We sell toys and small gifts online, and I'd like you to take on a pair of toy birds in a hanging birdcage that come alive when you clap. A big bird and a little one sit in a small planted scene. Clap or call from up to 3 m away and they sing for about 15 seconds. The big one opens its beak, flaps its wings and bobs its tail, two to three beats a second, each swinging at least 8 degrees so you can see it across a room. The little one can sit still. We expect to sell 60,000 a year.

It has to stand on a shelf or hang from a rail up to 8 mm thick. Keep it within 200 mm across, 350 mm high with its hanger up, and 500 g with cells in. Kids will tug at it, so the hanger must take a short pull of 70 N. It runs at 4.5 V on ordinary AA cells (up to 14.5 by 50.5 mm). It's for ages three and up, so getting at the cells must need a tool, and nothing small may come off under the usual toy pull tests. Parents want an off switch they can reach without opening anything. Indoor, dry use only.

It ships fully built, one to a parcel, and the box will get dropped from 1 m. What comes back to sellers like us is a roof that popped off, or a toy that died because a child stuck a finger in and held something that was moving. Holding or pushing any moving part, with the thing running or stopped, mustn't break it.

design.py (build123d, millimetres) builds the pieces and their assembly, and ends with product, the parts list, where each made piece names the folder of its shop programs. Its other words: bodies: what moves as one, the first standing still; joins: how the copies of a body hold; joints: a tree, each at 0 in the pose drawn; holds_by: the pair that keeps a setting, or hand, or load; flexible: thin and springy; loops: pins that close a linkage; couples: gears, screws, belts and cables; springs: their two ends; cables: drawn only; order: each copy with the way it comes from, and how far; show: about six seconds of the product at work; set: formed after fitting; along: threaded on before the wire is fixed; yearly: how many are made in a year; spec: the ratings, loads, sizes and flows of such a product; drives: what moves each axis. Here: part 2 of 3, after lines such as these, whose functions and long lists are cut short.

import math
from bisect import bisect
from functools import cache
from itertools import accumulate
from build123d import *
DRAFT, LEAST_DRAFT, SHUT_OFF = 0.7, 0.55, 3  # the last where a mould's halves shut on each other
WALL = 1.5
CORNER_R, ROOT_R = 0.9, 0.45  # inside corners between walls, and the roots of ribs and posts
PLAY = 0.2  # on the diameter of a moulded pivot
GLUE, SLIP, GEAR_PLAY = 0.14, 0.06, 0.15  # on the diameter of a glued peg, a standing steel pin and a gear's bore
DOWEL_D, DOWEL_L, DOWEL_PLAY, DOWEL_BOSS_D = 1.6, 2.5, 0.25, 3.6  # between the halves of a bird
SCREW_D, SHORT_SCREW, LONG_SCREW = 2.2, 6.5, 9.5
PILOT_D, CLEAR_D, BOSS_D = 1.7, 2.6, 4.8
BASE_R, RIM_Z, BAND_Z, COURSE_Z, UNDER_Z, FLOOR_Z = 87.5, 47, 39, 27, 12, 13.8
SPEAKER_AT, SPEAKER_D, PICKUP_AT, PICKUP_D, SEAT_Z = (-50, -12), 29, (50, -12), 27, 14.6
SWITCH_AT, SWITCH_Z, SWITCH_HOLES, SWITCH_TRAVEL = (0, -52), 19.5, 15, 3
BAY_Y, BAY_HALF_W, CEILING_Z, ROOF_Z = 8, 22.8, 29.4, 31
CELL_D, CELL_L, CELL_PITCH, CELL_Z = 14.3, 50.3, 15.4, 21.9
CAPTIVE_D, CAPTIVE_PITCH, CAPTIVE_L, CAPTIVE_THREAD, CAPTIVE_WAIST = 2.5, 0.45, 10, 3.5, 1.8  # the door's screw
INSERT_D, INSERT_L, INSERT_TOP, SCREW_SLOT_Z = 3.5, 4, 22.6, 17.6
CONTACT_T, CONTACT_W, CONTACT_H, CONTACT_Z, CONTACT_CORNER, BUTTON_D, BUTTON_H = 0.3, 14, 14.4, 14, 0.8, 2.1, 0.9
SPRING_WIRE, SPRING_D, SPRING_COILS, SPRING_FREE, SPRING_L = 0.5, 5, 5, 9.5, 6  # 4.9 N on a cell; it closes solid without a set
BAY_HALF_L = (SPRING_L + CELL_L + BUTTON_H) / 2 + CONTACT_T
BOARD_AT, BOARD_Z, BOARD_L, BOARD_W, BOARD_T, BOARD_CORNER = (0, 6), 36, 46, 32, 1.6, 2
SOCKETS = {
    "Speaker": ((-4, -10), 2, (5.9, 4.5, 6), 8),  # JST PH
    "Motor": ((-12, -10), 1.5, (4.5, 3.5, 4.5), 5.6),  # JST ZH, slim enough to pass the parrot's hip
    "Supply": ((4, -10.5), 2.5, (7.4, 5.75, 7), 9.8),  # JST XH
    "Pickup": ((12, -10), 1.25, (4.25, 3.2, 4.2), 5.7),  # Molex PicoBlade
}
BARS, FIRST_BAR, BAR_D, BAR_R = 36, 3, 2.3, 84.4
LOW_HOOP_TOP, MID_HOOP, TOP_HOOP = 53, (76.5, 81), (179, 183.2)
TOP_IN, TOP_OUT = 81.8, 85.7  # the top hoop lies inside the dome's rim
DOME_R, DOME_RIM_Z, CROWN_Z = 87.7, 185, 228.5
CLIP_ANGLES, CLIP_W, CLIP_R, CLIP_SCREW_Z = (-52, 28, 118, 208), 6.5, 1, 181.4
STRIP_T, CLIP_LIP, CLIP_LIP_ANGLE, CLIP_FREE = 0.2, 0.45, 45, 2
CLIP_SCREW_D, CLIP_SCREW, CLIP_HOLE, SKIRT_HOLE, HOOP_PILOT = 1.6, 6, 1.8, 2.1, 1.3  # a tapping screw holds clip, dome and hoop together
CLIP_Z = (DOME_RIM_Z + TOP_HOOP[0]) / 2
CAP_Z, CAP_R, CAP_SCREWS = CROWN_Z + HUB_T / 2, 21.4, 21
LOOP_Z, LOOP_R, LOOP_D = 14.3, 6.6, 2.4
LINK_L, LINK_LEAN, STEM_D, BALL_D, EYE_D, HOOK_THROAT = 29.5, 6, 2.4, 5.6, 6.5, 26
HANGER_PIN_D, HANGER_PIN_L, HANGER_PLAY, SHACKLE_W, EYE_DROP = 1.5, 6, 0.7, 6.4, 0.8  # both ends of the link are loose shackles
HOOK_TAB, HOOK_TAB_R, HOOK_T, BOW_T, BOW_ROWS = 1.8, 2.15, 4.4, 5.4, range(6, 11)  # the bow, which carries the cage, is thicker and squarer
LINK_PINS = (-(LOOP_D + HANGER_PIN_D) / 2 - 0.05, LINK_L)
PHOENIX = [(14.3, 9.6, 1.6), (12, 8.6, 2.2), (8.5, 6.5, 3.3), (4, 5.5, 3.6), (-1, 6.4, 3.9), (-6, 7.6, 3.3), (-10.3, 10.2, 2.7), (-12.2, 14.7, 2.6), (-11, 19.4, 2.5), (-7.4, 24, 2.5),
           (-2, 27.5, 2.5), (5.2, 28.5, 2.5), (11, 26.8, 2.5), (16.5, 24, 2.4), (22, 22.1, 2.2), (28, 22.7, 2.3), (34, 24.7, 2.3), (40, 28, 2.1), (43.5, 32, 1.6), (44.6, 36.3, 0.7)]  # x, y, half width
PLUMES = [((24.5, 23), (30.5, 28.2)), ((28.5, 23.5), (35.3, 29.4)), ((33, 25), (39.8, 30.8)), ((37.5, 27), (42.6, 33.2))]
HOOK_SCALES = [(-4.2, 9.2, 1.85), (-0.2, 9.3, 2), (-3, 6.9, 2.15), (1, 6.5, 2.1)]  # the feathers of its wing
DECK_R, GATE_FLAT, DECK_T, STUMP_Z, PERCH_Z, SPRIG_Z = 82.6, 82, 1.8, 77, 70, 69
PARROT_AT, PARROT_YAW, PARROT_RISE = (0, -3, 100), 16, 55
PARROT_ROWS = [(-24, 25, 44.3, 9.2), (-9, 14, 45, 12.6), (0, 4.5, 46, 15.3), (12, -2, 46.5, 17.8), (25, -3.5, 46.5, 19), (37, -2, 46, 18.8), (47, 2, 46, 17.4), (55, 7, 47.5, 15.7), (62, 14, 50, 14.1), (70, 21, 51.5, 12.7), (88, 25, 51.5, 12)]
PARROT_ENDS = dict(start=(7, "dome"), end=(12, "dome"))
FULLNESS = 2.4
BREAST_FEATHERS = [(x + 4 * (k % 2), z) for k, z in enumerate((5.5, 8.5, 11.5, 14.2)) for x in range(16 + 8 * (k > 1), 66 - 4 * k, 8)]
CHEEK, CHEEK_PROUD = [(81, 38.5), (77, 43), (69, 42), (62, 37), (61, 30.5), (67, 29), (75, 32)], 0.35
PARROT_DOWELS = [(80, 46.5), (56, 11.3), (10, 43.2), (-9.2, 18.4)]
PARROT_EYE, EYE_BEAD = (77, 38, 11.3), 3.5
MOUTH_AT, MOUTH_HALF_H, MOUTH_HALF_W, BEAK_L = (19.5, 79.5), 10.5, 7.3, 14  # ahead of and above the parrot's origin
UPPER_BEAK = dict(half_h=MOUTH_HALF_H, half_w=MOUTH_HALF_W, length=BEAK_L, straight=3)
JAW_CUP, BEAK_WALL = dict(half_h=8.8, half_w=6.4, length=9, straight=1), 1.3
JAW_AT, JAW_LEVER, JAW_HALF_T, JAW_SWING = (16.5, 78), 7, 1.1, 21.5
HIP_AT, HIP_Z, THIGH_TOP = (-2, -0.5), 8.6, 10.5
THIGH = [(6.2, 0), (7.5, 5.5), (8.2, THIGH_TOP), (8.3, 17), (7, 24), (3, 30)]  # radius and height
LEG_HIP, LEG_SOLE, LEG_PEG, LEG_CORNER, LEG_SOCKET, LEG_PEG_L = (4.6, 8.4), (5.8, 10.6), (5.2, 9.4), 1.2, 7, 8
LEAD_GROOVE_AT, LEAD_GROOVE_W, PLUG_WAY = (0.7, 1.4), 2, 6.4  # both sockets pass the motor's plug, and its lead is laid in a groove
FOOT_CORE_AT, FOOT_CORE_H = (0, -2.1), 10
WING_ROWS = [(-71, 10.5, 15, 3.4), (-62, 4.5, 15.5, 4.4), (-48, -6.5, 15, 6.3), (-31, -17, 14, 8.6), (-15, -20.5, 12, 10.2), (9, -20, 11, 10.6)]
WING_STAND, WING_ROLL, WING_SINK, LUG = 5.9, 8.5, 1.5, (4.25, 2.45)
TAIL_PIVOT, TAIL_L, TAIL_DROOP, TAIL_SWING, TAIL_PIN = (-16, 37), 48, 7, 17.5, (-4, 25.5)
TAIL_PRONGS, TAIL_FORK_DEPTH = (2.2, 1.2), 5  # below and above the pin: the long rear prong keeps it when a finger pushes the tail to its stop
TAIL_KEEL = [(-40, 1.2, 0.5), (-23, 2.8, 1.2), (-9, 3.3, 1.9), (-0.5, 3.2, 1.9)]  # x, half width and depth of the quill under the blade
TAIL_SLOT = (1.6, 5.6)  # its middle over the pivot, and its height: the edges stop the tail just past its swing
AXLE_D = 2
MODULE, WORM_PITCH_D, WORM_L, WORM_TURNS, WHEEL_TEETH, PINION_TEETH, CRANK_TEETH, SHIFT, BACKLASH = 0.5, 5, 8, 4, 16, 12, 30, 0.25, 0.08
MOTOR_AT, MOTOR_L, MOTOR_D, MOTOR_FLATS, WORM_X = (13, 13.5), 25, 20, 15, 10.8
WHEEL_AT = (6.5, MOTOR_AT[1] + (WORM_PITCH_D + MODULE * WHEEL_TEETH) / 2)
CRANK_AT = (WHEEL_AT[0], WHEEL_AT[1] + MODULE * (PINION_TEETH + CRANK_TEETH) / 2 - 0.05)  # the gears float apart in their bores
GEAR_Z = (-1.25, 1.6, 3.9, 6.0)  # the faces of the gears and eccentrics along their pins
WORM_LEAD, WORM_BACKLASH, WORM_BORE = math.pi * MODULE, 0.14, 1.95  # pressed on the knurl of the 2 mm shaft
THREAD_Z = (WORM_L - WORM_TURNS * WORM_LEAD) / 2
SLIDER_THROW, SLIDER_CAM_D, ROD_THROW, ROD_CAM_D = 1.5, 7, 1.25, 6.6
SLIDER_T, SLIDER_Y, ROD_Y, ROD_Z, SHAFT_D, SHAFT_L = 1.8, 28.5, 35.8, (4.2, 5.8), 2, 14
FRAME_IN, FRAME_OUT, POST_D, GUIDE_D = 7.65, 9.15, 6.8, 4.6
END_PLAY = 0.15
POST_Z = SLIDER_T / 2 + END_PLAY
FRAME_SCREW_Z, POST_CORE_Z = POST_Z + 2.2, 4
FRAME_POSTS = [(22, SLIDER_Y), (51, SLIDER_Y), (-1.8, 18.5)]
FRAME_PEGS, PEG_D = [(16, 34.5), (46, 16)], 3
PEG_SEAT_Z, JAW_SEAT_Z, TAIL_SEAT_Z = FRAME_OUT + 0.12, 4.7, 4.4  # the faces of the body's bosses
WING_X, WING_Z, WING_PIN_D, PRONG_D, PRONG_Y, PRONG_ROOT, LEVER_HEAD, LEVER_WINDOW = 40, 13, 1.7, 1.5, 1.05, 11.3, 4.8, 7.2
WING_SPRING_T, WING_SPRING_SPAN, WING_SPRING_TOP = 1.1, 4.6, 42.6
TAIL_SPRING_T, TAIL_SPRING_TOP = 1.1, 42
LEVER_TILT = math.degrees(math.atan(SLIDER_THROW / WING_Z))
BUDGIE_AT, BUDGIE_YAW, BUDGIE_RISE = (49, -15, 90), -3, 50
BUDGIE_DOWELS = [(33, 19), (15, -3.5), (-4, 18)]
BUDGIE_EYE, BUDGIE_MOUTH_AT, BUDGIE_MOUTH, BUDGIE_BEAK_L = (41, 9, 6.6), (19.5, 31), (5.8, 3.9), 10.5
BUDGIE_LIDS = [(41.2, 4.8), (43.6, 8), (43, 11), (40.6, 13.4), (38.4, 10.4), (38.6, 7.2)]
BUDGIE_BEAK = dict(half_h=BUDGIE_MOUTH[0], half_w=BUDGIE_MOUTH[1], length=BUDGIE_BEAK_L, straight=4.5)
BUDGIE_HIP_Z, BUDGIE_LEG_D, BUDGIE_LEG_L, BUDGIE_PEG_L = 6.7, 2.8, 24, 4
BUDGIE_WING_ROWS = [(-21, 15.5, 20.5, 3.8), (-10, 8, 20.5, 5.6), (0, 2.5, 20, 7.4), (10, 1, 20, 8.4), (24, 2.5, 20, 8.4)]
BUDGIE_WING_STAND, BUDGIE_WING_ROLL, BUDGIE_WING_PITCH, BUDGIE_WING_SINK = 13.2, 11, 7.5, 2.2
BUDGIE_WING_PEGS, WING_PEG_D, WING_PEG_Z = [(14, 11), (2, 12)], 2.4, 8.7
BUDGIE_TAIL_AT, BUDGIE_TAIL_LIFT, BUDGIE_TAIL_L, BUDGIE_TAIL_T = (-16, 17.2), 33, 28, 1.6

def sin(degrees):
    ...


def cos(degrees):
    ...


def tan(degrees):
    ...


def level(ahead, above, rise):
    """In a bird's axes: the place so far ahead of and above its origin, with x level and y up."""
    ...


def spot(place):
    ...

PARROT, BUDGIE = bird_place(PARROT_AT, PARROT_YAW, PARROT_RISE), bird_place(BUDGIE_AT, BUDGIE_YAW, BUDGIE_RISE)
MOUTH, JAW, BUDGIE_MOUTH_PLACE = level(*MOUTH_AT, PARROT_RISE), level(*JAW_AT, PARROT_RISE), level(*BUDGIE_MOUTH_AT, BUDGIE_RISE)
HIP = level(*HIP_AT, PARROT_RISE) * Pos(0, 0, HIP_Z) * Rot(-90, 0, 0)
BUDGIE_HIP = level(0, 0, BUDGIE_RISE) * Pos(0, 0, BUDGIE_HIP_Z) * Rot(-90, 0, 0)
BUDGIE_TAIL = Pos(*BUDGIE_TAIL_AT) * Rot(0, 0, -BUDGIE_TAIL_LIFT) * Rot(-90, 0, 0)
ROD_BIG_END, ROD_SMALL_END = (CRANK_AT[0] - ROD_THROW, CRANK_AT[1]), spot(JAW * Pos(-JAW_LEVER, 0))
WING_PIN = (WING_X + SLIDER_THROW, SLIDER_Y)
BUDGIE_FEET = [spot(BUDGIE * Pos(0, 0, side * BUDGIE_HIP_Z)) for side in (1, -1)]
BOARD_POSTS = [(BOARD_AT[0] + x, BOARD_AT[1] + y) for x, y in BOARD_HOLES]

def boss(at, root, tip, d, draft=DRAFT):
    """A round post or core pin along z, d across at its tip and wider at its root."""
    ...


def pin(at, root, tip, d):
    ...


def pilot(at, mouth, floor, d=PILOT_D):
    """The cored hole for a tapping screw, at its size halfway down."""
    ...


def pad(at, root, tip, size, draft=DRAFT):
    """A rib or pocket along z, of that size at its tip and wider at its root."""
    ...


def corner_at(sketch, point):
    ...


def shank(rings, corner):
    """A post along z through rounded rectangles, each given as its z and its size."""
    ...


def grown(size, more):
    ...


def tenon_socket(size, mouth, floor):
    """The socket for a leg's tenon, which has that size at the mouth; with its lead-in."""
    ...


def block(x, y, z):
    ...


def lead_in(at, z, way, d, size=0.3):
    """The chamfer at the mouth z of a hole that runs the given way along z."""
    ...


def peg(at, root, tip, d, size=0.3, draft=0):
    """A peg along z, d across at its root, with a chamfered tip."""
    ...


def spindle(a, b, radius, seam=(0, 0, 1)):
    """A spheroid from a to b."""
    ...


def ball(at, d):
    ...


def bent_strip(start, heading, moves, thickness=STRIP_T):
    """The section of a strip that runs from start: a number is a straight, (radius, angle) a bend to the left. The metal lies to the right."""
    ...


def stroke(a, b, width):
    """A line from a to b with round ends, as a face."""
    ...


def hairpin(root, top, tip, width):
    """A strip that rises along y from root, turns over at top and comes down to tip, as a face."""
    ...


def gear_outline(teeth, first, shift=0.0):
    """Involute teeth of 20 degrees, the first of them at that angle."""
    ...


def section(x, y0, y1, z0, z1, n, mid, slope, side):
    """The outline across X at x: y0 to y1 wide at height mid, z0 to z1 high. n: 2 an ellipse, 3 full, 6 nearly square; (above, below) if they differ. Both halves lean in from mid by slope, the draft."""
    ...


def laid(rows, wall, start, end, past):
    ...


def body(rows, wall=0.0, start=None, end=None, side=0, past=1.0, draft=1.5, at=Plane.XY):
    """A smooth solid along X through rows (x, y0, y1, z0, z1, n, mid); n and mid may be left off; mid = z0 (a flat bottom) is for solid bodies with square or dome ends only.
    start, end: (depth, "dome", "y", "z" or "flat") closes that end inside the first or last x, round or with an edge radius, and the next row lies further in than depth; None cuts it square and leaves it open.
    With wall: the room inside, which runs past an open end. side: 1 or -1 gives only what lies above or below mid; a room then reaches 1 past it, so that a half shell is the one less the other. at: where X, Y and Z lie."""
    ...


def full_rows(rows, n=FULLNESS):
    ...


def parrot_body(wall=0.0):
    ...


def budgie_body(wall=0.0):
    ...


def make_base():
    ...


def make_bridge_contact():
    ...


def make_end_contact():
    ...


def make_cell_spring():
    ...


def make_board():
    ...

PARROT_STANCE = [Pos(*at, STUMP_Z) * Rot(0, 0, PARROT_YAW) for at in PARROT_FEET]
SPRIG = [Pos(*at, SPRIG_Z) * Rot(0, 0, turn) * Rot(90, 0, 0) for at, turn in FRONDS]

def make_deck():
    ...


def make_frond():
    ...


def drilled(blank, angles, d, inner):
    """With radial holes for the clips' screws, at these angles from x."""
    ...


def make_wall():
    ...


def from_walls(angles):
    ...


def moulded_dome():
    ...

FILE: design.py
def make_dome():
    return drilled(moulded_dome(), [a - 90 for a in CLIP_ANGLES], SKIRT_HOLE, TOP_OUT - 1)


CLIP_CATCH = [(CLIP_R, CLIP_LIP_ANGLE), CLIP_LIP]
CLIP_MOVES = [*CLIP_CATCH[::-1], DOME_R - TOP_IN - 0.35 - CLIP_R, (CLIP_R, 90), DOME_RIM_Z - TOP_HOOP[0] - 2 * CLIP_R, (CLIP_R, 90), DOME_R - BAR_R - CLIP_R, *CLIP_CATCH]


def make_clip():
    """Its origin lies on the rim's outer face, at half height. The rim's round edges lead its two catches in."""
    strip = bent_strip((0, 0), -CLIP_LIP_ANGLE, CLIP_MOVES)
    box = strip.bounding_box()
    with BuildPart() as clip:
        extrude(Plane.XZ * Pos(STRIP_T - box.max.X, -box.center().Y) * strip, CLIP_W / 2, both=True)
        with Locations((0, 0, CLIP_SCREW_Z - CLIP_Z)):
            Cylinder(CLIP_HOLE / 2, 1, rotation=(0, 90, 0), mode=Mode.SUBTRACT)
    return clip.part


def cap_room():
    with BuildPart() as room:
        with BuildSketch(Plane.XZ) as profile:
            with BuildLine():
                Polyline((0, 13), (0, 0), (CAP_R - 1.5, 0), (CAP_R - 1.6, 2.8), (15.3, 3.2))
                Spline((15.3, 3.2), (14.2, 7.2), (12, 9.9), (7.5, 12.2), (0, 13), tangents=((-0.1, 1), (-1, 0)))
            make_face()
            fillet(corner_at(profile, (15.3, 3.2)), CORNER_R + WALL)
            fillet(corner_at(profile, (CAP_R - 1.6, 2.8)), WALL / 2)
        revolve()
        for side in (-1, 1):
            at = (side * CAP_SCREWS / 2, 0)
            add([boss(at, 14, 0, BOSS_D), pad((side * (CAP_SCREWS / 2 + 4), 0), 14, 3.6, (5, 1))], mode=Mode.SUBTRACT)
            add(pilot(at, 0, 8.5, 0.85 * SCREW_D))
    return room.part


def make_cap():
    with BuildPart() as cap:
        with BuildSketch(Plane.XZ) as profile:
            with BuildLine():
                Polyline((0, 14.5), (0, 0), (CAP_R, 0), (CAP_R, 3.5))
                RadiusArc((CAP_R, 3.5), (CAP_R - 0.8, 4.3), -0.8)
                Line((CAP_R - 0.8, 4.3), (16.6, 4.7))
                Spline((16.6, 4.7), (15.6, 7.8), (13, 11), (8, 13.6), (0, 14.5), tangents=((-0.15, 1), (-1, 0.03)))
            make_face()
            fillet(corner_at(profile, (16.6, 4.7)), CORNER_R)
        revolve()
        with Locations((0, 0, LOOP_Z)):
            Torus(LOOP_R, LOOP_D / 2, rotation=(90, 0, -90))
        add(cap_room(), mode=Mode.SUBTRACT)
    return cap.part


def make_link():
    """Its origin is the middle of the wire at the top of the cap's loop, which its lower fork straddles."""
    with BuildPart() as link:
        with Locations((0, 0, -EYE_DROP)):
            Cylinder(EYE_D / 2, SHACKLE_W, rotation=(90, 0, 0))
        fillet(link.edges().filter_by(GeomType.CIRCLE), 1.2)
        add([ball((0, 0, 5), BALL_D - 0.4), spindle((0, -SHACKLE_W / 2, LINK_L), (0, SHACKLE_W / 2, LINK_L), BALL_D / 2), pin((0, 0), 2, LINK_L, STEM_D)])
        # Each fork grows out of the stem through an oval neck
        for rings in (((0.6, 2.3, 3), (4.6, 1.7, 1.9)), ((LINK_L - 6, 1.1, 1.15), (LINK_L - 1, 2.2, 2.85))):
            add(Solid.make_loft([Wire([Edge.make_ellipse(y, x, Plane((0, 0, z), x_dir=(0, 1, 0), z_dir=(0, 0, 1)))]) for z, x, y in rings], ruled=True))
        for turn in (0, 180):
            for z, size in ((-EYE_D / 2, (EYE_D + LOOP_D + HANGER_PLAY, LOOP_D + HANGER_PLAY)), (LINK_L + 1, (2 * HOOK_TAB_R + HANGER_PLAY + 2.2, HOOK_TAB + HANGER_PLAY))):
                add(Rot(0, 0, turn) * Pos(0, 0, z) * Rot(0, 90, 0) * pad((0, 0), 4, 0, size), mode=Mode.SUBTRACT)
        with Locations([(0, 0, z) for z in LINK_PINS]):
            Cylinder(HANGER_PIN_D / 2, SHACKLE_W + 1, rotation=(90, 0, 0), mode=Mode.SUBTRACT)
    return link.part


def make_hook():
    """A phoenix whose tail is the hook; its origin is the middle of the pin."""
    points, eye = [Vector(x, y) for x, y, half in PHOENIX], (0, HANGER_PLAY / 2 - 0.05)
    line = Edge.make_spline(points, parameters=list(range(len(PHOENIX))))
    with BuildPart() as hook:
        rings = []
        for k, ((x, y, half), point) in enumerate(zip(PHOENIX, points)):
            thick, fullness = (BOW_T / 2, 4) if k in BOW_ROWS else (min(HOOK_T / 2, 0.92 * half), 4 if k == BOW_ROWS[0] - 1 else FULLNESS)
            rings.append(Plane(point, x_dir=line.tangent_at(point), z_dir=(0, 0, 1)) * section(0, -half, half, -thick, thick, fullness, 0, tan(1.5), 0))
        add(Solid.make_loft(rings))
        add([spindle(a, b, 1.6) for a, b in PLUMES])
        add([spindle((-8, 9.2), (4.6, 8.8), 2.6), spindle((-7, 7.2), (5, 6), 2.8)])
        add([spindle((x - 2, y + 0.3, side * z), (x + 2, y - 0.3, side * z), 0.9) for x, y, z in HOOK_SCALES for side in (-1, 1)])
        add([spindle((11.6, 8.8), (17, 10), 2), spindle((12.4, 10.2), (14.6, 12.4), 0.9), spindle((14.6, 9.8), (17, 6), 0.9)])
        Cylinder(BALL_D / 2 + HANGER_PLAY, 7, mode=Mode.SUBTRACT)
        extrude(stroke(eye, (0, 4.5), 2 * HOOK_TAB_R), HOOK_TAB / 2, both=True)
        add(pin(eye, -3, 3, HANGER_PIN_D + HANGER_PLAY), mode=Mode.SUBTRACT)
    return hook.part


# Parrot

def oval_way(half_h, half_w, length):
    """An oval opening along x."""
    return Solid.extrude(Face(Wire([Edge.make_ellipse(half_h, half_w, Plane.YZ)])).rotate(Axis.X, 180), (length, 0, 0))


def parrot_openings(more=0.0):
    """The mouth and the slot for the tail, both open to the seam."""
    x, y = TAIL_PIVOT
    return [MOUTH * Pos(-more, 0) * oval_way(MOUTH_HALF_H + GLUE / 2 + more, MOUTH_HALF_W + GLUE / 2 + more, 9), pad((x - 6.4, y + TAIL_SLOT[0]), -1, 4.2 + more, (7.2 + 2 * more, TAIL_SLOT[1] + 2 * more), 4)]


def hip_bore():
    """The leg's socket, and above its two ledges the way for the motor's plug."""
    plug_way = shank([(LEG_SOCKET - 1, (PLUG_WAY + 0.1, LEG_HIP[0] - 0.05)), (THIGH_TOP + 1.5, (PLUG_WAY, LEG_HIP[0] - 0.17))], 0.3)
    return HIP * tenon_socket(LEG_HIP[::-1], 0, LEG_SOCKET).fuse(plug_way)


def relief(outline, skin):
    """A low patch on a bird's side: what the outline takes of a skin that stands a little proud."""
    return Solid.extrude(Face(Wire([Edge.make_spline([(x, y, 2) for x, y in outline], periodic=True)])), (0, 0, 20)) & skin


def breast_point(x, z):
    rows = laid(full_rows(PARROT_ROWS), 0, PARROT_ENDS["start"], PARROT_ENDS["end"], 0)
    k = bisect([r[0] for r in rows], x)
    share = (x - rows[k - 1][0]) / (rows[k][0] - rows[k - 1][0])
    y0, y1, half = (rows[k - 1][i] + (rows[k][i] - rows[k - 1][i]) * share for i in (1, 2, 4))
    return Vector(x, (y0 + y1) / 2 - ((y1 - y0) / 2 - z * tan(1.5)) * (1 - (z / half) ** FULLNESS) ** (1 / FULLNESS), z)


def breast_feather(x, z):
    """A low swelling that stands out most at its lower end."""
    here = breast_point(x, z)
    along = (breast_point(x + 2, z) - breast_point(x - 2, z)).normalized()
    inward = (breast_point(x, z + 0.3) - breast_point(x, z - 0.3)).cross(along).normalized()
    return spindle(here - along * 5.6 + inward * 1.35, here + along * 5.6 + inward * 1.9, 2, inward)


def eye_seat(at):
    r = (EYE_BEAD + GLUE) / 2
    outline = Wire([Edge.make_three_point_arc((0, 0, -r), (r * cos(45), 0, -r * sin(45)), (r, 0, 0)), *Wire.make_polygon([(r, 0, 0), (r, 0, 6), (0, 0, 6), (0, 0, -r)], close=False).edges()])
    return Pos(*at) * Solid.revolve(Face(outline), 360, Axis.Z)


def right_shell(half, places):
    """The half of a bird that carries the dowels."""
    with BuildPart() as shell:
        add(half)
        add([peg(at, 1, -DOWEL_L, DOWEL_D) for at in places])
    return shell.part


def left_shell(half, places):
    with BuildPart() as shell:
        add(half)
        add([pin(at, -1, DOWEL_L + 0.5, DOWEL_D + DOWEL_PLAY).fuse(lead_in(at, 0, 1, DOWEL_D + DOWEL_PLAY)) for at in places], mode=Mode.SUBTRACT)
        mirror(about=Plane.XY, mode=Mode.REPLACE)
    return shell.part


def mirrored(right):
    with BuildPart() as left:
        add(right)
        mirror(about=Plane.XY, mode=Mode.REPLACE)
    return left.part


@cache
def parrot_half():
    with BuildPart() as thigh:
        with BuildSketch(Plane.XZ):
            with BuildLine():
                Spline(*THIGH)
                Polyline(THIGH[-1], (0, THIGH[-1][1]), (0, 0), THIGH[0])
            make_face()
        revolve()
    with BuildPart() as hollow:  # cores the thigh beside the leg's socket
        add([HIP * pad((0, side * 4.2), -1, 7.5, (3.4, 1.1), LEAST_DRAFT) for side in (-1, 1)])
        add(parrot_body(0.3), mode=Mode.SUBTRACT)
    with BuildPart() as inside:
        add([boss(at, 20, 0, DOWEL_BOSS_D) for at in PARROT_DOWELS] + [boss(at, 20, PEG_SEAT_Z, PEG_D + 2.4) for at in FRAME_PEGS])
        add([boss(spot(JAW), 20, JAW_SEAT_Z, 4.4), boss(TAIL_PIVOT, 20, TAIL_SEAT_Z, 4.4), boss(PARROT_EYE[:2], 20, PARROT_EYE[2] - 2.8, EYE_BEAD + 2.2)])
        add([pad((WING_X, SLIDER_Y + side * 4), 20, WING_Z + 1.3, (6, 1.2)) for side in (-1, 1)])
        add(level(*HIP_AT, PARROT_RISE) * pad((0, LEG_SOCKET / 2 + 0.6), 20, HIP_Z - LEG_HIP[0] / 2 - 1.5, (LEG_HIP[1] + 2.8, LEG_SOCKET + 1.2)))
        add(MOUTH * pad((-0.75, MOUTH_HALF_H + 2), 20, 0, (1.3, 6)))
        add(parrot_body(WALL / 2), mode=Mode.INTERSECT)
    with BuildPart() as half:
        add(parrot_body())
        add((HIP * thigh.part) & block((-50, 100), (-50, 100), (0.8, 50)))
        for x, z in BREAST_FEATHERS:
            add(breast_feather(x, z))
        add(relief(CHEEK, parrot_body(-CHEEK_PROUD)))
        add(parrot_body(WALL), mode=Mode.SUBTRACT)
        add(inside.part)
        add(hollow.part, mode=Mode.SUBTRACT)
        add([*parrot_openings(), hip_bore(), eye_seat(PARROT_EYE), pad((WING_X, SLIDER_Y), WING_Z + 1.5, 25, (9.6, 6.4), 0)], mode=Mode.SUBTRACT)
        for at, mouth, floor, d in [*((at, PEG_SEAT_Z, FRAME_OUT + 3.5, PEG_D + GLUE) for at in FRAME_PEGS), (spot(JAW), JAW_SEAT_Z, 7.6, AXLE_D + PLAY), (TAIL_PIVOT, TAIL_SEAT_Z, 7, AXLE_D + PLAY)]:
            add(pin(at, 0, floor, d).fuse(lead_in(at, mouth, 1, d, 0.45)), mode=Mode.SUBTRACT)
    return half.part


def make_parrot_right():
    return right_shell(parrot_half(), PARROT_DOWELS)


def make_parrot_left():
    return left_shell(parrot_half(), PARROT_DOWELS)


def bill(half_h, half_w, length, straight, wall=0.0):
    """A smooth oval nose along x: nearly straight at first, then round."""
    taper, start = 1 - straight * tan(1) / half_w, -1 if wall else 0
    with BuildPart() as nose:
        with BuildSketch():
            with BuildLine():
                reach = length - wall
                Polyline((reach, 0), (start, 0), (start, 1), (straight, taper))
                Bezier((straight, taper), (straight + 0.56 * (reach - straight), taper - 0.56 * (reach - straight) * tan(1) / half_w), (reach, 0.55 * taper), (reach, 0))
            make_face()
        revolve(axis=Axis.X)
    return nose.part.solid().transform_geometry(Matrix([[1, 0, 0, 0], [0, half_h - wall, 0, 0], [0, 0, half_w - wall, 0]]))


def under_upper_beak():
    """All that lies below the upper beak's cutting edge."""
    with BuildPart() as below:
        with BuildSketch():
            with BuildLine():
                Spline((-2, 0.3), (5, -0.1), (9, -1.3), (11.3, -4), (12.4, -9))
                Polyline((12.4, -9), (12.6, -20), (-2, -20), (-2, 0.3))
            make_face()
        extrude(amount=MOUTH_HALF_W + 3, both=True)
    return below.part


def make_upper_beak():
    with BuildPart() as beak:
        add(bill(**UPPER_BEAK))
        add([bill(**UPPER_BEAK, wall=BEAK_WALL), under_upper_beak()], mode=Mode.SUBTRACT)
    return beak.part


def make_lower_beak():
    """Its origin is on the pivot; the rod lifts the lever behind it."""
    back, top = MOUTH_AT[0] - JAW_AT[0], JAW_HALF_T
    with BuildPart() as jaw:
        add(Pos(back, top + 1) * bill(**JAW_CUP))
        extrude(Face(Wire.make_polygon([(back + 0.2, top), (15, top), (15, -12), (back + 0.4, -12)])), 10, both=True, mode=Mode.INTERSECT)
        add(Pos(back, top + 1) * bill(**JAW_CUP, wall=1.2) & block((back + 1.6, 15), (-12, 5), (-10, 10)), mode=Mode.SUBTRACT)
        # Axle and lever
        add([block((-1.4, back + 1), (-top, top), (-4.5, 4.5)), block((-JAW_LEVER - 1.4, 0), (-top, top), (1.2, ROD_Z[0] - 0.2))])
        add([peg((0, 0), 0, side * 7.3, AXLE_D) for side in (-1, 1)] + [peg((-JAW_LEVER, 0), 2, 8.5, AXLE_D)])
    return jaw.part


def feather_lines(lines, width=0.7):
    """Upright blades on the given runs of points."""
    with BuildPart() as blades:
        with BuildSketch():
            for run in lines:
                for a, b in zip(run, run[1:]):
                    add(stroke(a, b, width))
        extrude(amount=15)
    return blades.part


@cache
def wing_dome(wall=0.0):
    """In the wing's tilted axes, where its rim is z = 0."""
    rows = full_rows(WING_ROWS[1:] if wall > 0.5 else WING_ROWS, 2.1)
    return Pos(0, 0, -WING_SINK) * body(rows, wall, start=(4 if wall > 0.5 else 2.5, "dome"), end=(20, "dome"), side=1)


WING_TILT = Pos(0, 0, WING_STAND) * Rot(-WING_ROLL, 0, 0)


@cache
def make_right_wing():
    """Its origin is on the pivot of its lever."""
    quills = [[(-26 - 2 * k, -12.5 + 5.2 * k), (-46 - 4.5 * k, -2 + 3.6 * k)] for k in range(5)]
    coverts = [[(x + 3.5, y - 2.6), (x + 0.8, y - 1.7), (x, y), (x + 0.8, y + 1.7), (x + 3.5, y + 2.6)] for x, ys in ((-24, (-9.5, -2.5, 4.5)), (-16, (-13, -6, 1)), (-8, (-9.5, -2.5))) for y in ys]
    with BuildPart() as shell:
        add(wing_dome())
        add((Rot(WING_ROLL, 0, 0) * Pos(0, 1.2) * feather_lines(quills + coverts)).cut(wing_dome(0.35)), mode=Mode.SUBTRACT)
        add(wing_dome(WALL), mode=Mode.SUBTRACT)
        split(bisect_by=Plane.XY)
    with BuildPart() as wing:
        add(WING_TILT * shell.part)
        add(pad((0, 0), 15, LEVER_HEAD + 0.1, (LUG[0] + 1.35, LUG[1] + 0.55)) & WING_TILT * wing_dome(WALL / 2).fuse(block((-5, 5), (-5, 5), (-9, -1))))
        add(pad((0, 0), LEVER_HEAD + 0.6, -1, LUG))
        chamfer(wing.faces().sort_by(Axis.Z)[0].edges(), 0.4)
    return wing.part


def make_left_wing():
    return mirrored(make_right_wing())


TAIL_BLADE = Rot(0, 0, -TAIL_DROOP) * Rot(-90, 0, 0)
TAIL_FORK = (TAIL_PIN[0] - TAIL_PIVOT[0], TAIL_PIN[1] - TAIL_PIVOT[1])
TAIL_ARM_TOP, TAIL_ARM_Z, TAIL_ARM_T = [(1.5, 1.2), (TAIL_FORK[0] + 4, -6)], -2.5, 2.3


def make_tail():
    """Its origin is on the pivot; the slider's pin runs in the fork."""
    x, y = TAIL_FORK
    gap, (rear, front), crotch = (AXLE_D + PLAY) / 2, TAIL_PRONGS, y + TAIL_FORK_DEPTH
    mouth = gap + (TAIL_FORK_DEPTH + rear) * tan(LEAST_DRAFT)
    rows = [(-TAIL_L, -4, 4, -2, 2), (-36, -6.8, 6.8, -2.3, 2.3), (-23, -8, 8, -2.4, 2.4), (-14, -5.8, 5.8, -2.4, 2.4), (-8, -3.8, 3.8, -2.3, 2.3), (-0.5, -3.6, 3.6, -2.2, 2.2)]
    vane = lambda wall: Pos(0, 0, -0.7) * body([(*r, 3.5, 0) for r in rows], wall, start=(5, "dome"), side=1)
    with BuildPart() as blade:
        add(vane(0))
        add(feather_lines([[(-14, 0), (-44, 0)], *([(-15, side * 2), (-24, side * 3.2), (-41, side * 2.8)] for side in (-1, 1))]).cut(vane(0.35)), mode=Mode.SUBTRACT)
        split(bisect_by=Plane.XY.offset(-0.3))
        add(body([(x, -half, half, -deep, deep, 3, 0) for x, half, deep in TAIL_KEEL], side=-1))
    with BuildPart() as arm:
        with BuildSketch():
            Polygon((0, 0), (0.3, -1.6), (x - 3.8, -8), (x - 2, y - rear), (x - mouth, y - rear), (x - gap, crotch), (x + gap, crotch), (x + mouth, y - front), (x + 2.6, y - front), (x + 3.95, -7.5),
                    *TAIL_ARM_TOP[::-1], align=None)
        extrude(amount=-5)
        add(Rot(90, 0, 0) * pad((5, TAIL_ARM_Z), -2, 14, (30, TAIL_ARM_T)), mode=Mode.INTERSECT)
    with BuildPart() as tail:
        add(TAIL_BLADE * blade.part)
        add([pin((0, 0), -4.2, 4.2, 4), arm.part, *(peg((0, 0), 0, side * 6.7, AXLE_D) for side in (-1, 1))])
    return tail.part


def toe(length, width, height, turn):
    """A toe that falls from the ankle to the ground, pointing along -y before it is turned."""
    rings = []
    for rise, reach, fat in ((0, 1, 1), (0.17, 0.92, 0.92), (0.42, 0.68, 0.78), (0.72, 0.35, 0.58), (1, 0.07, 0.25)):
        back = 0.9 * fat
        half = (length * reach + back) / 2
        rings.append(Wire([Edge.make_ellipse(half, width * fat / 2, Plane((0, back - half, height * rise), x_dir=(0, 1, 0), z_dir=(0, 0, 1)))]))
    return Rot(0, 0, turn) * Solid.make_loft(rings)


LEG_L = PARROT_AT[2] + HIP_AT[1] - STUMP_Z


def make_parrot_leg():
    taper = lambda size, length: grown(size, -2 * length * tan(LEAST_DRAFT))
    top, x, y = LEG_L + LEG_SOCKET - 0.1, *LEAD_GROOVE_AT
    with BuildPart() as leg:
        add(shank([(0, LEG_SOLE), (LEG_L, LEG_HIP), (top - 0.3, taper(LEG_HIP, LEG_SOCKET)), (top, grown(LEG_HIP, -0.7))], LEG_CORNER))
        for shape in [toe(length, 3.8, 20, turn) for length, turn in ((15, -32), (17, 0), (15, 32))] + [toe(8.8, 3.2, 15, 180)]:
            add(shape)
        add(shank([(0, LEG_PEG), (0.4 - LEG_PEG_L, taper(LEG_PEG, LEG_PEG_L)), (-LEG_PEG_L, grown(LEG_PEG, -0.9))], LEG_CORNER))
        # The groove for the motor's lead, and a pocket that cores the foot
        add([pad((x + 3, y), end, 0, (6, LEAD_GROOVE_W), LEAST_DRAFT) for end in (top + 1, -LEG_PEG_L - 1)] + [boss(FOOT_CORE_AT, -LEG_PEG_L - 1, FOOT_CORE_H, 1.9, 1)], mode=Mode.SUBTRACT)
    return leg.part

# Drive

def make_worm():
    """One right-hand thread, whose ends are cut square on the mould's parting."""
    pitch, root = WORM_PITCH_D / 2, WORM_PITCH_D / 2 - 1.25 * MODULE
    half = lambda r: (WORM_LEAD / 2 - WORM_BACKLASH) / 2 - (r - pitch) * tan(20)
    with BuildPart() as worm:
        add(pin((0, 0), 0, WORM_L, 2 * root))
        with BuildSketch(Plane.YZ):
            Polygon(*[(r, THREAD_Z + side * half(r)) for r, side in ((root - 0.2, -1), (pitch + MODULE, -1), (pitch + MODULE, 1), (root - 0.2, 1))], align=None)
        sweep(path=Edge.make_helix(WORM_LEAD, WORM_TURNS * WORM_LEAD, pitch, (0, 0, THREAD_Z)).rotate(Axis.Z, 90), is_frenet=True)
        add([pin((0, 0), -1, WORM_L + 1, WORM_BORE), lead_in((0, 0), 0, 1, WORM_BORE)], mode=Mode.SUBTRACT)
    return worm.part


def make_worm_wheel():
    """Its pinion starts on the wheel's face, clear of the worm's crest."""
    with BuildPart() as wheel:
        extrude(Pos(0, 0, GEAR_Z[0]) * gear_outline(WHEEL_TEETH, -90 + 180 / WHEEL_TEETH), -2 * GEAR_Z[0], dir=(0, 0, 1))
        extrude(Pos(0, 0, -GEAR_Z[0]) * gear_outline(PINION_TEETH, 90, SHIFT), GEAR_Z[2] + 0.3 + GEAR_Z[0], dir=(0, 0, 1))
        add(pin((0, 0), 0, GEAR_Z[3], 4.2))
        add(pin((0, 0), -9, 9, SHAFT_D + GEAR_PLAY), mode=Mode.SUBTRACT)
    return wheel.part


def make_crank_gear():
    with BuildPart() as gear:
        extrude(Pos(0, 0, GEAR_Z[1]) * gear_outline(CRANK_TEETH, -90 + 180 / CRANK_TEETH, -SHIFT), GEAR_Z[2] - GEAR_Z[1], dir=(0, 0, 1))
        add([peg((SLIDER_THROW, 0), GEAR_Z[1], GEAR_Z[0], SLIDER_CAM_D, 0.2), peg((-ROD_THROW, 0), GEAR_Z[2], GEAR_Z[3], ROD_CAM_D, 0.15)])
        add(pin((0, 0), -9, 9, SHAFT_D + GEAR_PLAY), mode=Mode.SUBTRACT)
    return gear.part


def make_slider():
    """Drawn at the top of its stroke, in the parrot's axes."""
    cam_x, jaw, high = CRANK_AT[0] + SLIDER_THROW, (SLIDER_CAM_D + PLAY) / 2, CRANK_AT[1] + SLIDER_THROW + SLIDER_CAM_D / 2 + 0.4
    low, half, yoke = CRANK_AT[1] - SLIDER_THROW - 2, 4.4, jaw + 3.5
    with BuildPart() as slider:
        with BuildSketch() as flat:
            add(stroke((FRAME_POSTS[0][0] - 3, SLIDER_Y), (FRAME_POSTS[1][0] + 2 * SLIDER_THROW, SLIDER_Y), 2 * half))
            with Locations((cam_x, (low + high + 2.6) / 2)):
                RectangleRounded(2 * yoke, high + 2.6 - low, 1.5)
            add(stroke((cam_x + jaw + 2.2, SLIDER_Y + 2), (FRAME_POSTS[0][0] - 3, SLIDER_Y + 1), 4.2))
            with Locations((cam_x, high - 6)):
                RectangleRounded(2 * jaw, 12, 0.8, mode=Mode.SUBTRACT)
            for x, y in FRAME_POSTS[:2]:
                add(stroke((x - 0.2, y), (x + 2 * SLIDER_THROW + 0.2, y), GUIDE_D + PLAY), mode=Mode.SUBTRACT)
            # Room for the wing levers' forks, and for their spring to give
            spring_x = WING_PIN[0] - WING_SPRING_SPAN
            with Locations((WING_PIN[0] - 0.25, SLIDER_Y - 0.25)):
                RectangleRounded(12.1, 5.3, 0.5, mode=Mode.SUBTRACT)
            with Locations((spring_x + WING_SPRING_T / 2, SLIDER_Y)):
                Rectangle(WING_SPRING_SPAN + 5.25, 6, align=Align.MIN, mode=Mode.SUBTRACT)
            add(hairpin((spring_x, SLIDER_Y + 3), WING_SPRING_TOP, (WING_PIN[0], SLIDER_Y + 3), WING_SPRING_T))
            add(hairpin((cam_x - yoke + TAIL_SPRING_T / 2, high), TAIL_SPRING_TOP, TAIL_PIN, TAIL_SPRING_T))
            with Locations(TAIL_PIN):
                Circle(AXLE_D / 2 + 0.6)
        extrude(amount=SLIDER_T / 2, both=True)
        add(Pos(*WING_PIN) * Rot(90, 0, 0) * peg((0, 0), -3.8, 2.2, WING_PIN_D, 0.2))
        add(peg(TAIL_PIN, 0, -4.2, AXLE_D))
    return slider.part


def make_beak_rod():
    knees = [ROD_BIG_END, (ROD_BIG_END[0] + 11, ROD_Y), (FRAME_POSTS[1][0], ROD_Y), ROD_SMALL_END]
    with BuildPart() as rod:
        with BuildSketch(Plane.XY.offset(ROD_Z[0])):
            for a, b in zip(knees, knees[1:]):
                add(stroke(a, b, 3))
            for at, d in ((ROD_BIG_END, ROD_CAM_D), (ROD_SMALL_END, AXLE_D)):
                with Locations(at):
                    Circle(d / 2 + 1.6)
                    Circle((d + PLAY) / 2, mode=Mode.SUBTRACT)
        extrude(amount=ROD_Z[1] - ROD_Z[0])
    return rod.part


def make_wing_lever():
    """Its origin is on the pivot and z points out to the wing. Its fork lies to one side, so that two levers pass each other.
    The socket opens at the body's skin, well clear of the axle, and has a well under the lug for surplus cement."""
    prong_x = (WING_PIN_D + PLAY + PRONG_D) / 2
    with BuildPart() as lever:
        add([pad((0, 0), 0, end, (6.8, 5)) for end in (-3.2, LEVER_HEAD)])
        add(pad((0, PRONG_Y), -3, -PRONG_ROOT, (2 * prong_x + PRONG_D + 0.1, PRONG_D + 0.1), LEAST_DRAFT))
        add([peg((side * prong_x, PRONG_Y), -PRONG_ROOT, -WING_Z - 2, PRONG_D, 0.4, LEAST_DRAFT) for side in (-1, 1)])
        add([pad((0, 0), LEVER_HEAD + 1, -2, grown(LUG, GLUE)), pad((0, 0), LEVER_HEAD + 0.5, LEVER_HEAD - 0.3, grown(LUG, GLUE), 45)], mode=Mode.SUBTRACT)
        add([Rot(90, 0, 0) * peg((0, 0), side * 1.5, side * 5, AXLE_D) for side in (-1, 1)])
    return lever.part


def frame_half():
    """What both halves of the gear frame share, drawn as the right one."""
    x, y = MOTOR_AT
    with BuildPart() as frame:
        with BuildSketch(Plane.XY.offset(FRAME_IN)) as plate:
            Polygon((-5.8, 15), (9, 14), (x - 2, 6.5), (x + MOTOR_L + 3, 6.5), (50, 13), (56, 27), (54, 33.5), (20, 38.5), (2, 37), (-1.5, 24), (-5.8, 21.6), align=None)
            fillet(plate.vertices(), 2.5)
            with Locations((WING_X, SLIDER_Y)):  # its ends stop the lever just past its swing
                RectangleRounded(LEVER_WINDOW, 4.8, 0.4, mode=Mode.SUBTRACT)
        extrude(amount=FRAME_OUT - FRAME_IN)
        add([boss(at, FRAME_IN + 0.5, POST_Z, POST_D) for at in FRAME_POSTS] + [peg(at, FRAME_IN + 0.5, FRAME_OUT + 3, PEG_D) for at in FRAME_PEGS])
        # Two saddles hold the motor by its bosses
        for at, width, d in ((x - 0.8, 10.5, 6), (x + MOTOR_L + 0.8, 13.4, 10)):
            add(pad((at, y), FRAME_IN + 0.5, 0.1, (1.2, width)).cut(Pos(at, y) * Rot(0, 90, 0) * pin((0, 0), -2, 2, d + PLAY)))
        # A cradle for the wing lever
        for side in (-1, 1):
            cheek = (WING_X, SLIDER_Y + side * 3.5)
            add(pad(cheek, FRAME_OUT - 0.5, WING_Z + 1.1, (5.6, 1.5)).cut(pad(cheek, WING_Z + 2, WING_Z - (AXLE_D + PLAY) / 2, (AXLE_D + 0.05, 4), 5)))
    return frame.part


def make_right_frame():
    with BuildPart() as frame:
        add(frame_half())
        add([boss(at, FRAME_IN + 0.5, GEAR_Z[3] + END_PLAY, 4.6) for at in (WHEEL_AT, CRANK_AT)])
        # A ring and a rib keep the beak rod on its eccentric
        add(boss(CRANK_AT, FRAME_IN + 0.5, GEAR_Z[3] + END_PLAY, ROD_CAM_D + 3).cut(boss(CRANK_AT, 0, FRAME_OUT, ROD_CAM_D + 0.6)))
        add(pad((WING_X - 10, ROD_Y - 0.4), FRAME_IN + 0.5, GEAR_Z[3] + END_PLAY, (6, 1.2)))
        add([pin(at, 0, SHAFT_L / 2 + 0.3, SHAFT_D + SLIP) for at in (WHEEL_AT, CRANK_AT)], mode=Mode.SUBTRACT)
        for at in FRAME_POSTS:
            add([boss(at, FRAME_OUT + 1, FRAME_SCREW_Z, 4.6), pin(at, 0, FRAME_OUT, CLEAR_D), boss(at, 0, POST_Z + 0.8, GUIDE_D + 0.08, 8)], mode=Mode.SUBTRACT)
    return frame.part


def make_left_frame():
    with BuildPart() as frame:
        add(frame_half())
        add([boss(at, FRAME_IN + 0.5, END_PLAY - GEAR_Z[0], 4.4) for at in (WHEEL_AT, CRANK_AT)] + [peg(at, 2, -POST_Z - 0.8, GUIDE_D) for at in FRAME_POSTS])
        add([pin(at, 0, SHAFT_L / 2, SHAFT_D + SLIP) for at in (WHEEL_AT, CRANK_AT)] + [lead_in(at, END_PLAY - GEAR_Z[0], 1, SHAFT_D + SLIP) for at in (WHEEL_AT, CRANK_AT)], mode=Mode.SUBTRACT)
        add([pilot(at, -POST_Z - 1, POST_CORE_Z + 0.5) for at in FRAME_POSTS] + [boss(at, FRAME_OUT + 1, POST_CORE_Z, 3.6) for at in FRAME_POSTS], mode=Mode.SUBTRACT)
        mirror(about=Plane.XY, mode=Mode.REPLACE)
    return frame.part


# Small bird

def budgie_openings(more=0.0):
    gap = GLUE / 2 + more
    return [BUDGIE_MOUTH_PLACE * Pos(-more, 0) * oval_way(BUDGIE_MOUTH[0] + gap, BUDGIE_MOUTH[1] + gap, 8), BUDGIE_TAIL * block((-6, 1.5 + more), (-2.5 - gap, 2.5 + gap), (-gap, BUDGIE_TAIL_T + gap))]


def budgie_hip_bore():
    return BUDGIE_HIP * pin((0, 0), -6, PERCH_Z + BUDGIE_LEG_L - BUDGIE_AT[2], BUDGIE_LEG_D + GLUE)


@cache
def budgie_half():
    with BuildPart() as inside:
        add([boss(at, 15, 0, DOWEL_BOSS_D) for at in BUDGIE_DOWELS] + [boss(at, 15, WING_PEG_Z - 1.2, 2 * WING_PEG_D) for at in BUDGIE_WING_PEGS] + [boss(BUDGIE_EYE[:2], 15, BUDGIE_EYE[2] - 2.8, EYE_BEAD + 2.2)])
        add(level(0, 0, BUDGIE_RISE) * pad((0, 1), 15, BUDGIE_HIP_Z - 2.6, (5.2, 8.6)))
        add(budgie_body(WALL / 2), mode=Mode.INTERSECT)
    with BuildPart() as half:
        add(budgie_body())
        add(relief(BUDGIE_LIDS, budgie_body(-CHEEK_PROUD)))
        add(budgie_body(WALL), mode=Mode.SUBTRACT)
        add(inside.part)
        add([*budgie_openings(), budgie_hip_bore(), eye_seat(BUDGIE_EYE), *(pin(at, 15, WING_PEG_Z, WING_PEG_D + GLUE) for at in BUDGIE_WING_PEGS)], mode=Mode.SUBTRACT)
    return half.part


def make_small_bird_right():
    return right_shell(budgie_half(), BUDGIE_DOWELS)


def make_small_bird_left():
    return left_shell(budgie_half(), BUDGIE_DOWELS)


BUDGIE_WING_TILT = Pos(0, 0, BUDGIE_WING_STAND) * Rot(0, -BUDGIE_WING_PITCH, 0) * Rot(-BUDGIE_WING_ROLL, 0, 0)


@cache
def small_wing_dome(wall=0.0):
    rows = full_rows(BUDGIE_WING_ROWS[1:] if wall > 0.5 else BUDGIE_WING_ROWS, 2)
    return Pos(0, 0, -BUDGIE_WING_SINK) * body(rows, wall, start=(5 if wall > 0.5 else 3, "dome"), end=(11, "dome"), side=1)


@cache
def make_small_right_wing():
    with BuildPart() as shell:
        add(small_wing_dome())
        add(feather_lines([[(7 - k, 6.5 + 3.3 * k), (-7 - 2.6 * k, 11 + 2.3 * k)] for k in range(4)], 0.6).cut(small_wing_dome(0.3)), mode=Mode.SUBTRACT)
        add(small_wing_dome(1.4), mode=Mode.SUBTRACT)
        split(bisect_by=Plane.XY)
    with BuildPart() as wing:
        add(BUDGIE_WING_TILT * shell.part)
        for at in BUDGIE_WING_PEGS:
            add(peg(at, 20, WING_PEG_Z, WING_PEG_D) & BUDGIE_WING_TILT * small_wing_dome(0.7).fuse(block((-5, 20), (5, 18), (-9, -2))))
    return wing.part


def make_small_left_wing():
    return mirrored(make_small_right_wing())


def make_small_beak():
    with BuildPart() as beak:
        add(bill(**BUDGIE_BEAK))
        add(spindle((6, 0.5), (BUDGIE_BEAK_L + 0.6, -3.6), 2))
        add(bill(**BUDGIE_BEAK, wall=BEAK_WALL), mode=Mode.SUBTRACT)
    return beak.part


def make_small_tail():
    with BuildPart() as tail:
        with BuildSketch() as flat:
            Polygon(*[(x, side * y) for side in (1, -1) for x, y in ((1, 2.5), (-5, 2.5), (-16, 5.2), (-BUDGIE_TAIL_L, 3.4))[::side]], align=None)
            fillet(flat.vertices().filter_by(lambda v: v.X < -4), 3)
        extrude(amount=BUDGIE_TAIL_T)
        add(Pos(0, 0, BUDGIE_TAIL_T - 0.3) * feather_lines([[(-7, side * 0.9), (-BUDGIE_TAIL_L + 2, side * 1.6)] for side in (-1, 1)], 0.6), mode=Mode.SUBTRACT)
    return tail.part


def make_small_leg():
    with BuildPart() as leg:
        add(boss((0, 0), 0, BUDGIE_LEG_L - 8, BUDGIE_LEG_D + 0.1, 1))
        for shape in [toe(8.5, 2.4, 6.5, turn) for turn in (-32, 0, 32)] + [toe(5, 2.2, 5, 180)]:
            add(shape)
        add([peg((0, 0), 1, BUDGIE_LEG_L, BUDGIE_LEG_D), peg((0, 0), 1, -BUDGIE_PEG_L, BUDGIE_LEG_D)])
    return leg.part


# Bought parts

def make_screw(length, d=SCREW_D):
    head, rim, crown, high = {SCREW_D: (4.2, 1.06, 2.8, 1.83), CLIP_SCREW_D: (3, 0.77, 2.1, 1.33)}[d]
    with BuildPart() as screw:
        with BuildSketch(Plane.XZ):
            Polygon((0, -length), (d / 11, -length), (d / 2, 0.8 * d - length), (d / 2, 0), (head / 2, 0), (head / 2, rim), (crown / 2, high), (0, high), align=None)
        revolve()
        with Locations((0, 0, high)), PolarLocations(0, 2, 0, 180):
            Box(d, d / 4.4, d / 1.1, mode=Mode.SUBTRACT)
    return screw.part


def make_door_screw():
    """A pan head to ISO 7045, on a shank that is waisted behind its thread."""
    r, thread = CAPTIVE_D / 2, CAPTIVE_THREAD - CAPTIVE_L
    with BuildPart() as screw:
        with BuildSketch(Plane.XZ):
            Polygon((0, -CAPTIVE_L), (r - 0.3, -CAPTIVE_L), (r, 0.3 - CAPTIVE_L), (r, thread), (CAPTIVE_WAIST / 2, thread + 0.3), (CAPTIVE_WAIST / 2, 0), (2.5, 0), (2.5, 0.94), (1.45, 2.1), (0, 2.1), align=None)
        revolve()
        with Locations((0, 0, 2.1)), PolarLocations(0, 2, 0, 180):
            Box(2.5, 0.6, 2.3, mode=Mode.SUBTRACT)
    return screw.part


def make_insert():
    with BuildPart() as insert:
        with BuildSketch():
            Circle(INSERT_D / 2)
            Circle(CAPTIVE_D / 2, mode=Mode.SUBTRACT)
        extrude(amount=-INSERT_L)
    return insert.part


def make_dowel(d, length):
    with BuildPart() as dowel:
        add(pin((0, 0), 0, length, d))
        chamfer(dowel.edges().filter_by(GeomType.CIRCLE), d / 10)
    return dowel.part


def make_cell():
    r, shoulder = CELL_D / 2, CELL_L - 1.2
    with BuildPart() as cell:
        with BuildSketch(Plane.XZ):
            Polygon((0, 0), (r - 0.4, 0), (r, 0.4), (r, shoulder - 0.4), (r - 0.4, shoulder), (2.55, shoulder), (2.55, CELL_L), (0, CELL_L), align=None)
        revolve()
    return cell.part


MOTOR_TABS = [(-8.3, side * 2) for side in (-1, 1)]


def make_motor():
    with BuildPart() as motor:
        with BuildSketch():
            Circle(MOTOR_D / 2)
            Rectangle(MOTOR_D, MOTOR_FLATS, mode=Mode.INTERSECT)
        extrude(amount=-MOTOR_L)
        add([pin((0, 0), 0, 1.6, 6), pin((0, 0), 0, -MOTOR_L - 2, 10), *(pad(at, -1, -MOTOR_L - 2.5, (0.4, 1.5), 0) for at in MOTOR_TABS)])
        add(pin((0, 0), 2, -MOTOR_L - 1, SHAFT_D + 0.06), mode=Mode.SUBTRACT)
        add(pin((0, 0), -3, -MOTOR_L + 5, 13.4), mode=Mode.SUBTRACT)
    return motor.part


def make_motor_rotor():
    with BuildPart() as rotor:
        add([peg((0, 0), -MOTOR_L - 0.9, 9.5, SHAFT_D, 0.2), pin((0, 0), -3.1, -MOTOR_L + 5.1, 12.6)])
    return rotor.part


def make_speaker():
    with BuildPart() as speaker:
        with BuildSketch(Plane.XZ):
            Polygon((0, 2.2), (SPEAKER_D / 2 - 1.5, 0.6), (SPEAKER_D / 2 - 1.5, 0), (SPEAKER_D / 2, 0), (SPEAKER_D / 2, 2.5), (8, 5), (7, 5), (7, 8.5), (0, 8.5), align=None)
        revolve()
        add([pad((10.5, side * 2.5), 3, 5, (2, 2), 0) for side in (-1, 1)])
    return speaker.part


def make_pickup():
    with BuildPart() as pickup:
        add([pin((0, 0), 0, 0.3, PICKUP_D), pin((0, 0), 0, 0.55, 20)])
    return pickup.part


def make_switch():
    with BuildPart() as switch:
        add([pad((0, 0), 0, 0.5, (19.6, 5.7), 0), pad((0, 0), 0, 5.5, (10.4, 5.7), 0), *(pad((x, 0), 5, 8.5, (0.5, 1.4), 0) for x in (-3, 0, 3))])
        add([pad((0, 0), -1, 1, (3 + SWITCH_TRAVEL, 3.2), 0), pad((0, 0), 0.5, 3.1, (6 + SWITCH_TRAVEL, 4.6), 0), *(pin((side * SWITCH_HOLES / 2, 0), -1, 1, 2.5) for side in (-1, 1))], mode=Mode.SUBTRACT)
    return switch.part


def make_switch_knob():
    with BuildPart() as knob:
        add([pad((0, 0), 1, -10, (3, 3), 0), pad((0, 0), 0.55, 3.05, (5.8, 4.5), 0)])
    return knob.part


def make_socket(lead):
    place, pitch, (*size, high), top = SOCKETS[lead]
    with BuildPart() as socket:
        add(pad((0, 0), 0, high, size, 0))
        add([pad((0, 0), 1.5, top, grown(size, -1), 0), pad((0, size[1] / 2 - 0.25), 2.5, top, (1.2, 1), 0)], mode=Mode.SUBTRACT)
    return socket.part


def make_plug(lead):
    place, pitch, (*size, high), top = SOCKETS[lead]
    with BuildPart() as plug:
        add([pad((0, 0), 1.5, top, grown(size, -0.96), 0), pad((0, 0), high + 0.05, top, grown(size, -0.1), 0), pad((0, size[1] / 2 - 0.35), 2.6, top, (1, 0.6), 0)])
    return plug.part


def make_eye():
    with BuildPart() as eye:
        Sphere(EYE_BEAD / 2)
    return eye.part


# Places

def at(place, x=0.0, y=0.0, z=0.0):
    return [round(v, 3) for v in (place * Pos(x, y, z)).position]


def way(place, x=0.0, y=0.0, z=0.0):
    return [round(v, 5) for v in (place * Pos(x, y, z)).position - place.position]


def in_bay(side, x):
    """A contact against the front (-1) or back (1) wall of the bay."""
    return Pos(side * x, BAY_Y + side * BAY_HALF_L, CONTACT_Z) * Rot(0, 0, 90 - 90 * side) * Rot(90, 0, 0)


UPSIDE_DOWN = Rot(180, 0, 0)
WALLS = from_walls([0])
CLIPS = [Rot(0, 0, a - 90) * Pos(DOME_R, 0, CLIP_Z) for a in CLIP_ANGLES]
LINK = Pos(0, 0, CAP_Z + LOOP_Z) * Rot(0, LINK_LEAN, 0) * Pos(0, 0, LOOP_R)
HOOK = Pos(*at(LINK, z=LINK_L)) * Rot(90, 0, 0)
MOTOR = PARROT * Location(Plane((*MOTOR_AT, 0), x_dir=(0, 1, 0), z_dir=(-1, 0, 0)))
WORM = MOTOR * Pos(0, 0, MOTOR_AT[0] - WORM_X) * Rot(0, 0, 360 * (THREAD_Z - WORM_X + WHEEL_AT[0]) / WORM_LEAD - 90)
RIGHT_LEVER = PARROT * Pos(WING_X, SLIDER_Y, WING_Z) * Rot(0, -LEVER_TILT, 0)
LEFT_WING = PARROT * Pos(WING_X, SLIDER_Y, -WING_Z) * Rot(0, LEVER_TILT, 0)
CELLS = [Pos(k * CELL_PITCH, BAY_Y, CELL_Z) * Rot(90 if k else -90, 0, 0) * Pos(0, 0, CONTACT_T + SPRING_L - BAY_HALF_L) for k in (-1, 0, 1)]
SWITCH, BOARD = Pos(*SWITCH_AT, SWITCH_Z), Pos(*BOARD_AT, BOARD_Z)
PLUGS = {lead: BOARD * Pos(*place, BOARD_T) for lead, (place, *sizes) in SOCKETS.items()}
SPEAKER, PICKUP = Pos(*SPEAKER_AT, SEAT_Z), Pos(*PICKUP_AT, SEAT_Z)

if __name__ == "__main__":
    wall, clip, frond, cell, eye = make_wall(), make_clip(), make_frond(), make_cell(), make_eye()
    lever, leg, small_leg, bridge, end = make_wing_lever(), make_parrot_leg(), make_small_leg(), make_bridge_contact(), make_end_contact()
    short_screw, long_screw, clip_screw = make_screw(SHORT_SCREW), make_screw(LONG_SCREW), make_screw(CLIP_SCREW, CLIP_SCREW_D)
    gear_pin, hanger_pin, spring = make_dowel(SHAFT_D, SHAFT_L), make_dowel(HANGER_PIN_D, HANGER_PIN_L), make_cell_spring()
    assembly = Compound(children=[
        Location() * make_base(),  # Base-1
        Pos(0, BAY_Y, UNDER_Z) * make_door(),  # Battery door-1
        *[in_bay(side, -CELL_PITCH / 2) * bridge for side in (-1, 1)],  # Bridge contact
        *[in_bay(side, CELL_PITCH) * end for side in (-1, 1)],  # End contact
        *[place * Pos(0, 0, -SPRING_L) * spring for place in CELLS],  # Cell spring
        *[place * cell for place in CELLS],  # Cell
        BOARD * make_board(),  # Sound board-1
        PLUGS["Speaker"] * make_socket("Speaker"),  # Speaker socket-1
        PLUGS["Motor"] * make_socket("Motor"),  # Motor socket-1
        PLUGS["Supply"] * make_socket("Supply"),  # Supply socket-1
        PLUGS["Pickup"] * make_socket("Pickup"),  # Pickup socket-1
        PLUGS["Speaker"] * make_plug("Speaker"),  # Speaker plug-1
        PLUGS["Motor"] * make_plug("Motor"),  # Motor plug-1
        PLUGS["Supply"] * make_plug("Supply"),  # Supply plug-1
        PLUGS["Pickup"] * make_plug("Pickup"),  # Pickup plug-1
        SPEAKER * make_speaker(),  # Speaker-1
        PICKUP * make_pickup(),  # Sound pickup-1
        SWITCH * make_switch(),  # Switch-1
        SWITCH * Pos(-SWITCH_TRAVEL / 2, 0) * make_switch_knob(),  # Switch knob-1
        Location() * make_deck(),  # Deck-1
        SPRIG[0] * frond,  # Red frond-1
        SPRIG[1] * frond,  # Brown frond-1
        SPRIG[2] * frond,  # Yellow frond-1
        *[place * wall for place in WALLS],  # Cage wall
        Location() * make_dome(),  # Dome-1
        *[place * clip for place in CLIPS],  # Hoop clip
        *[place * Pos(STRIP_T, 0, CLIP_SCREW_Z - CLIP_Z) * Rot(0, 90, 0) * clip_screw for place in CLIPS],  # Clip screw
        Pos(0, 0, CAP_Z) * make_cap(),  # Cap-1
        LINK * make_link(),  # Link-1
        HOOK * make_hook(),  # Hook-1
        *[LINK * Pos(0, HANGER_PIN_L / 2, z) * Rot(90, 0, 0) * hanger_pin for z in LINK_PINS],  # Hanger pin
        PARROT * make_parrot_right(),  # Parrot right half-1
        PARROT * make_parrot_left(),  # Parrot left half-1
        PARROT * MOUTH * make_upper_beak(),  # Upper beak-1
        PARROT * JAW * make_lower_beak(),  # Lower beak-1
        RIGHT_LEVER * make_right_wing(),  # Right wing-1
        LEFT_WING * make_left_wing(),  # Left wing-1
        RIGHT_LEVER * lever,  # Wing lever-1
        LEFT_WING * UPSIDE_DOWN * lever,  # Wing lever-2
        PARROT * Pos(*TAIL_PIVOT) * make_tail(),  # Tail-1
        *[place * leg for place in PARROT_STANCE],  # Parrot leg
        PARROT * make_right_frame(),  # Right gear frame-1
        PARROT * make_left_frame(),  # Left gear frame-1
        MOTOR * make_motor(),  # Motor-1
        MOTOR * make_motor_rotor(),  # Motor rotor-1
        WORM * make_worm(),  # Worm-1
        PARROT * Pos(*WHEEL_AT) * make_worm_wheel(),  # Worm wheel-1
        PARROT * Pos(*CRANK_AT) * make_crank_gear(),  # Crank gear-1
        *[PARROT * Pos(*place, -SHAFT_L / 2) * gear_pin for place in (WHEEL_AT, CRANK_AT)],  # Gear pin
        PARROT * make_slider(),  # Slider-1
        PARROT * make_beak_rod(),  # Beak rod-1
        BUDGIE * make_small_bird_right(),  # Small bird right half-1
        BUDGIE * make_small_bird_left(),  # Small bird left half-1
        BUDGIE * make_small_right_wing(),  # Small right wing-1
        BUDGIE * make_small_left_wing(),  # Small left wing-1
        BUDGIE * BUDGIE_MOUTH_PLACE * make_small_beak(),  # Small beak-1
        BUDGIE * BUDGIE_TAIL * make_small_tail(),  # Small tail-1
        *[Pos(*place, PERCH_Z) * Rot(0, 0, BUDGIE_YAW) * small_leg for place in BUDGIE_FEET],  # Small leg
        *[bird * Pos(x, y, side * z) * eye for bird, (x, y, z) in ((PARROT, PARROT_EYE), (BUDGIE, BUDGIE_EYE)) for side in (1, -1)],  # Eye
        *[PARROT * Pos(*place, FRAME_SCREW_Z) * short_screw for place in FRAME_POSTS],  # Short screw
        *[Pos(*place, BOARD_Z + BOARD_T) * short_screw for place in BOARD_POSTS],  # Short screw
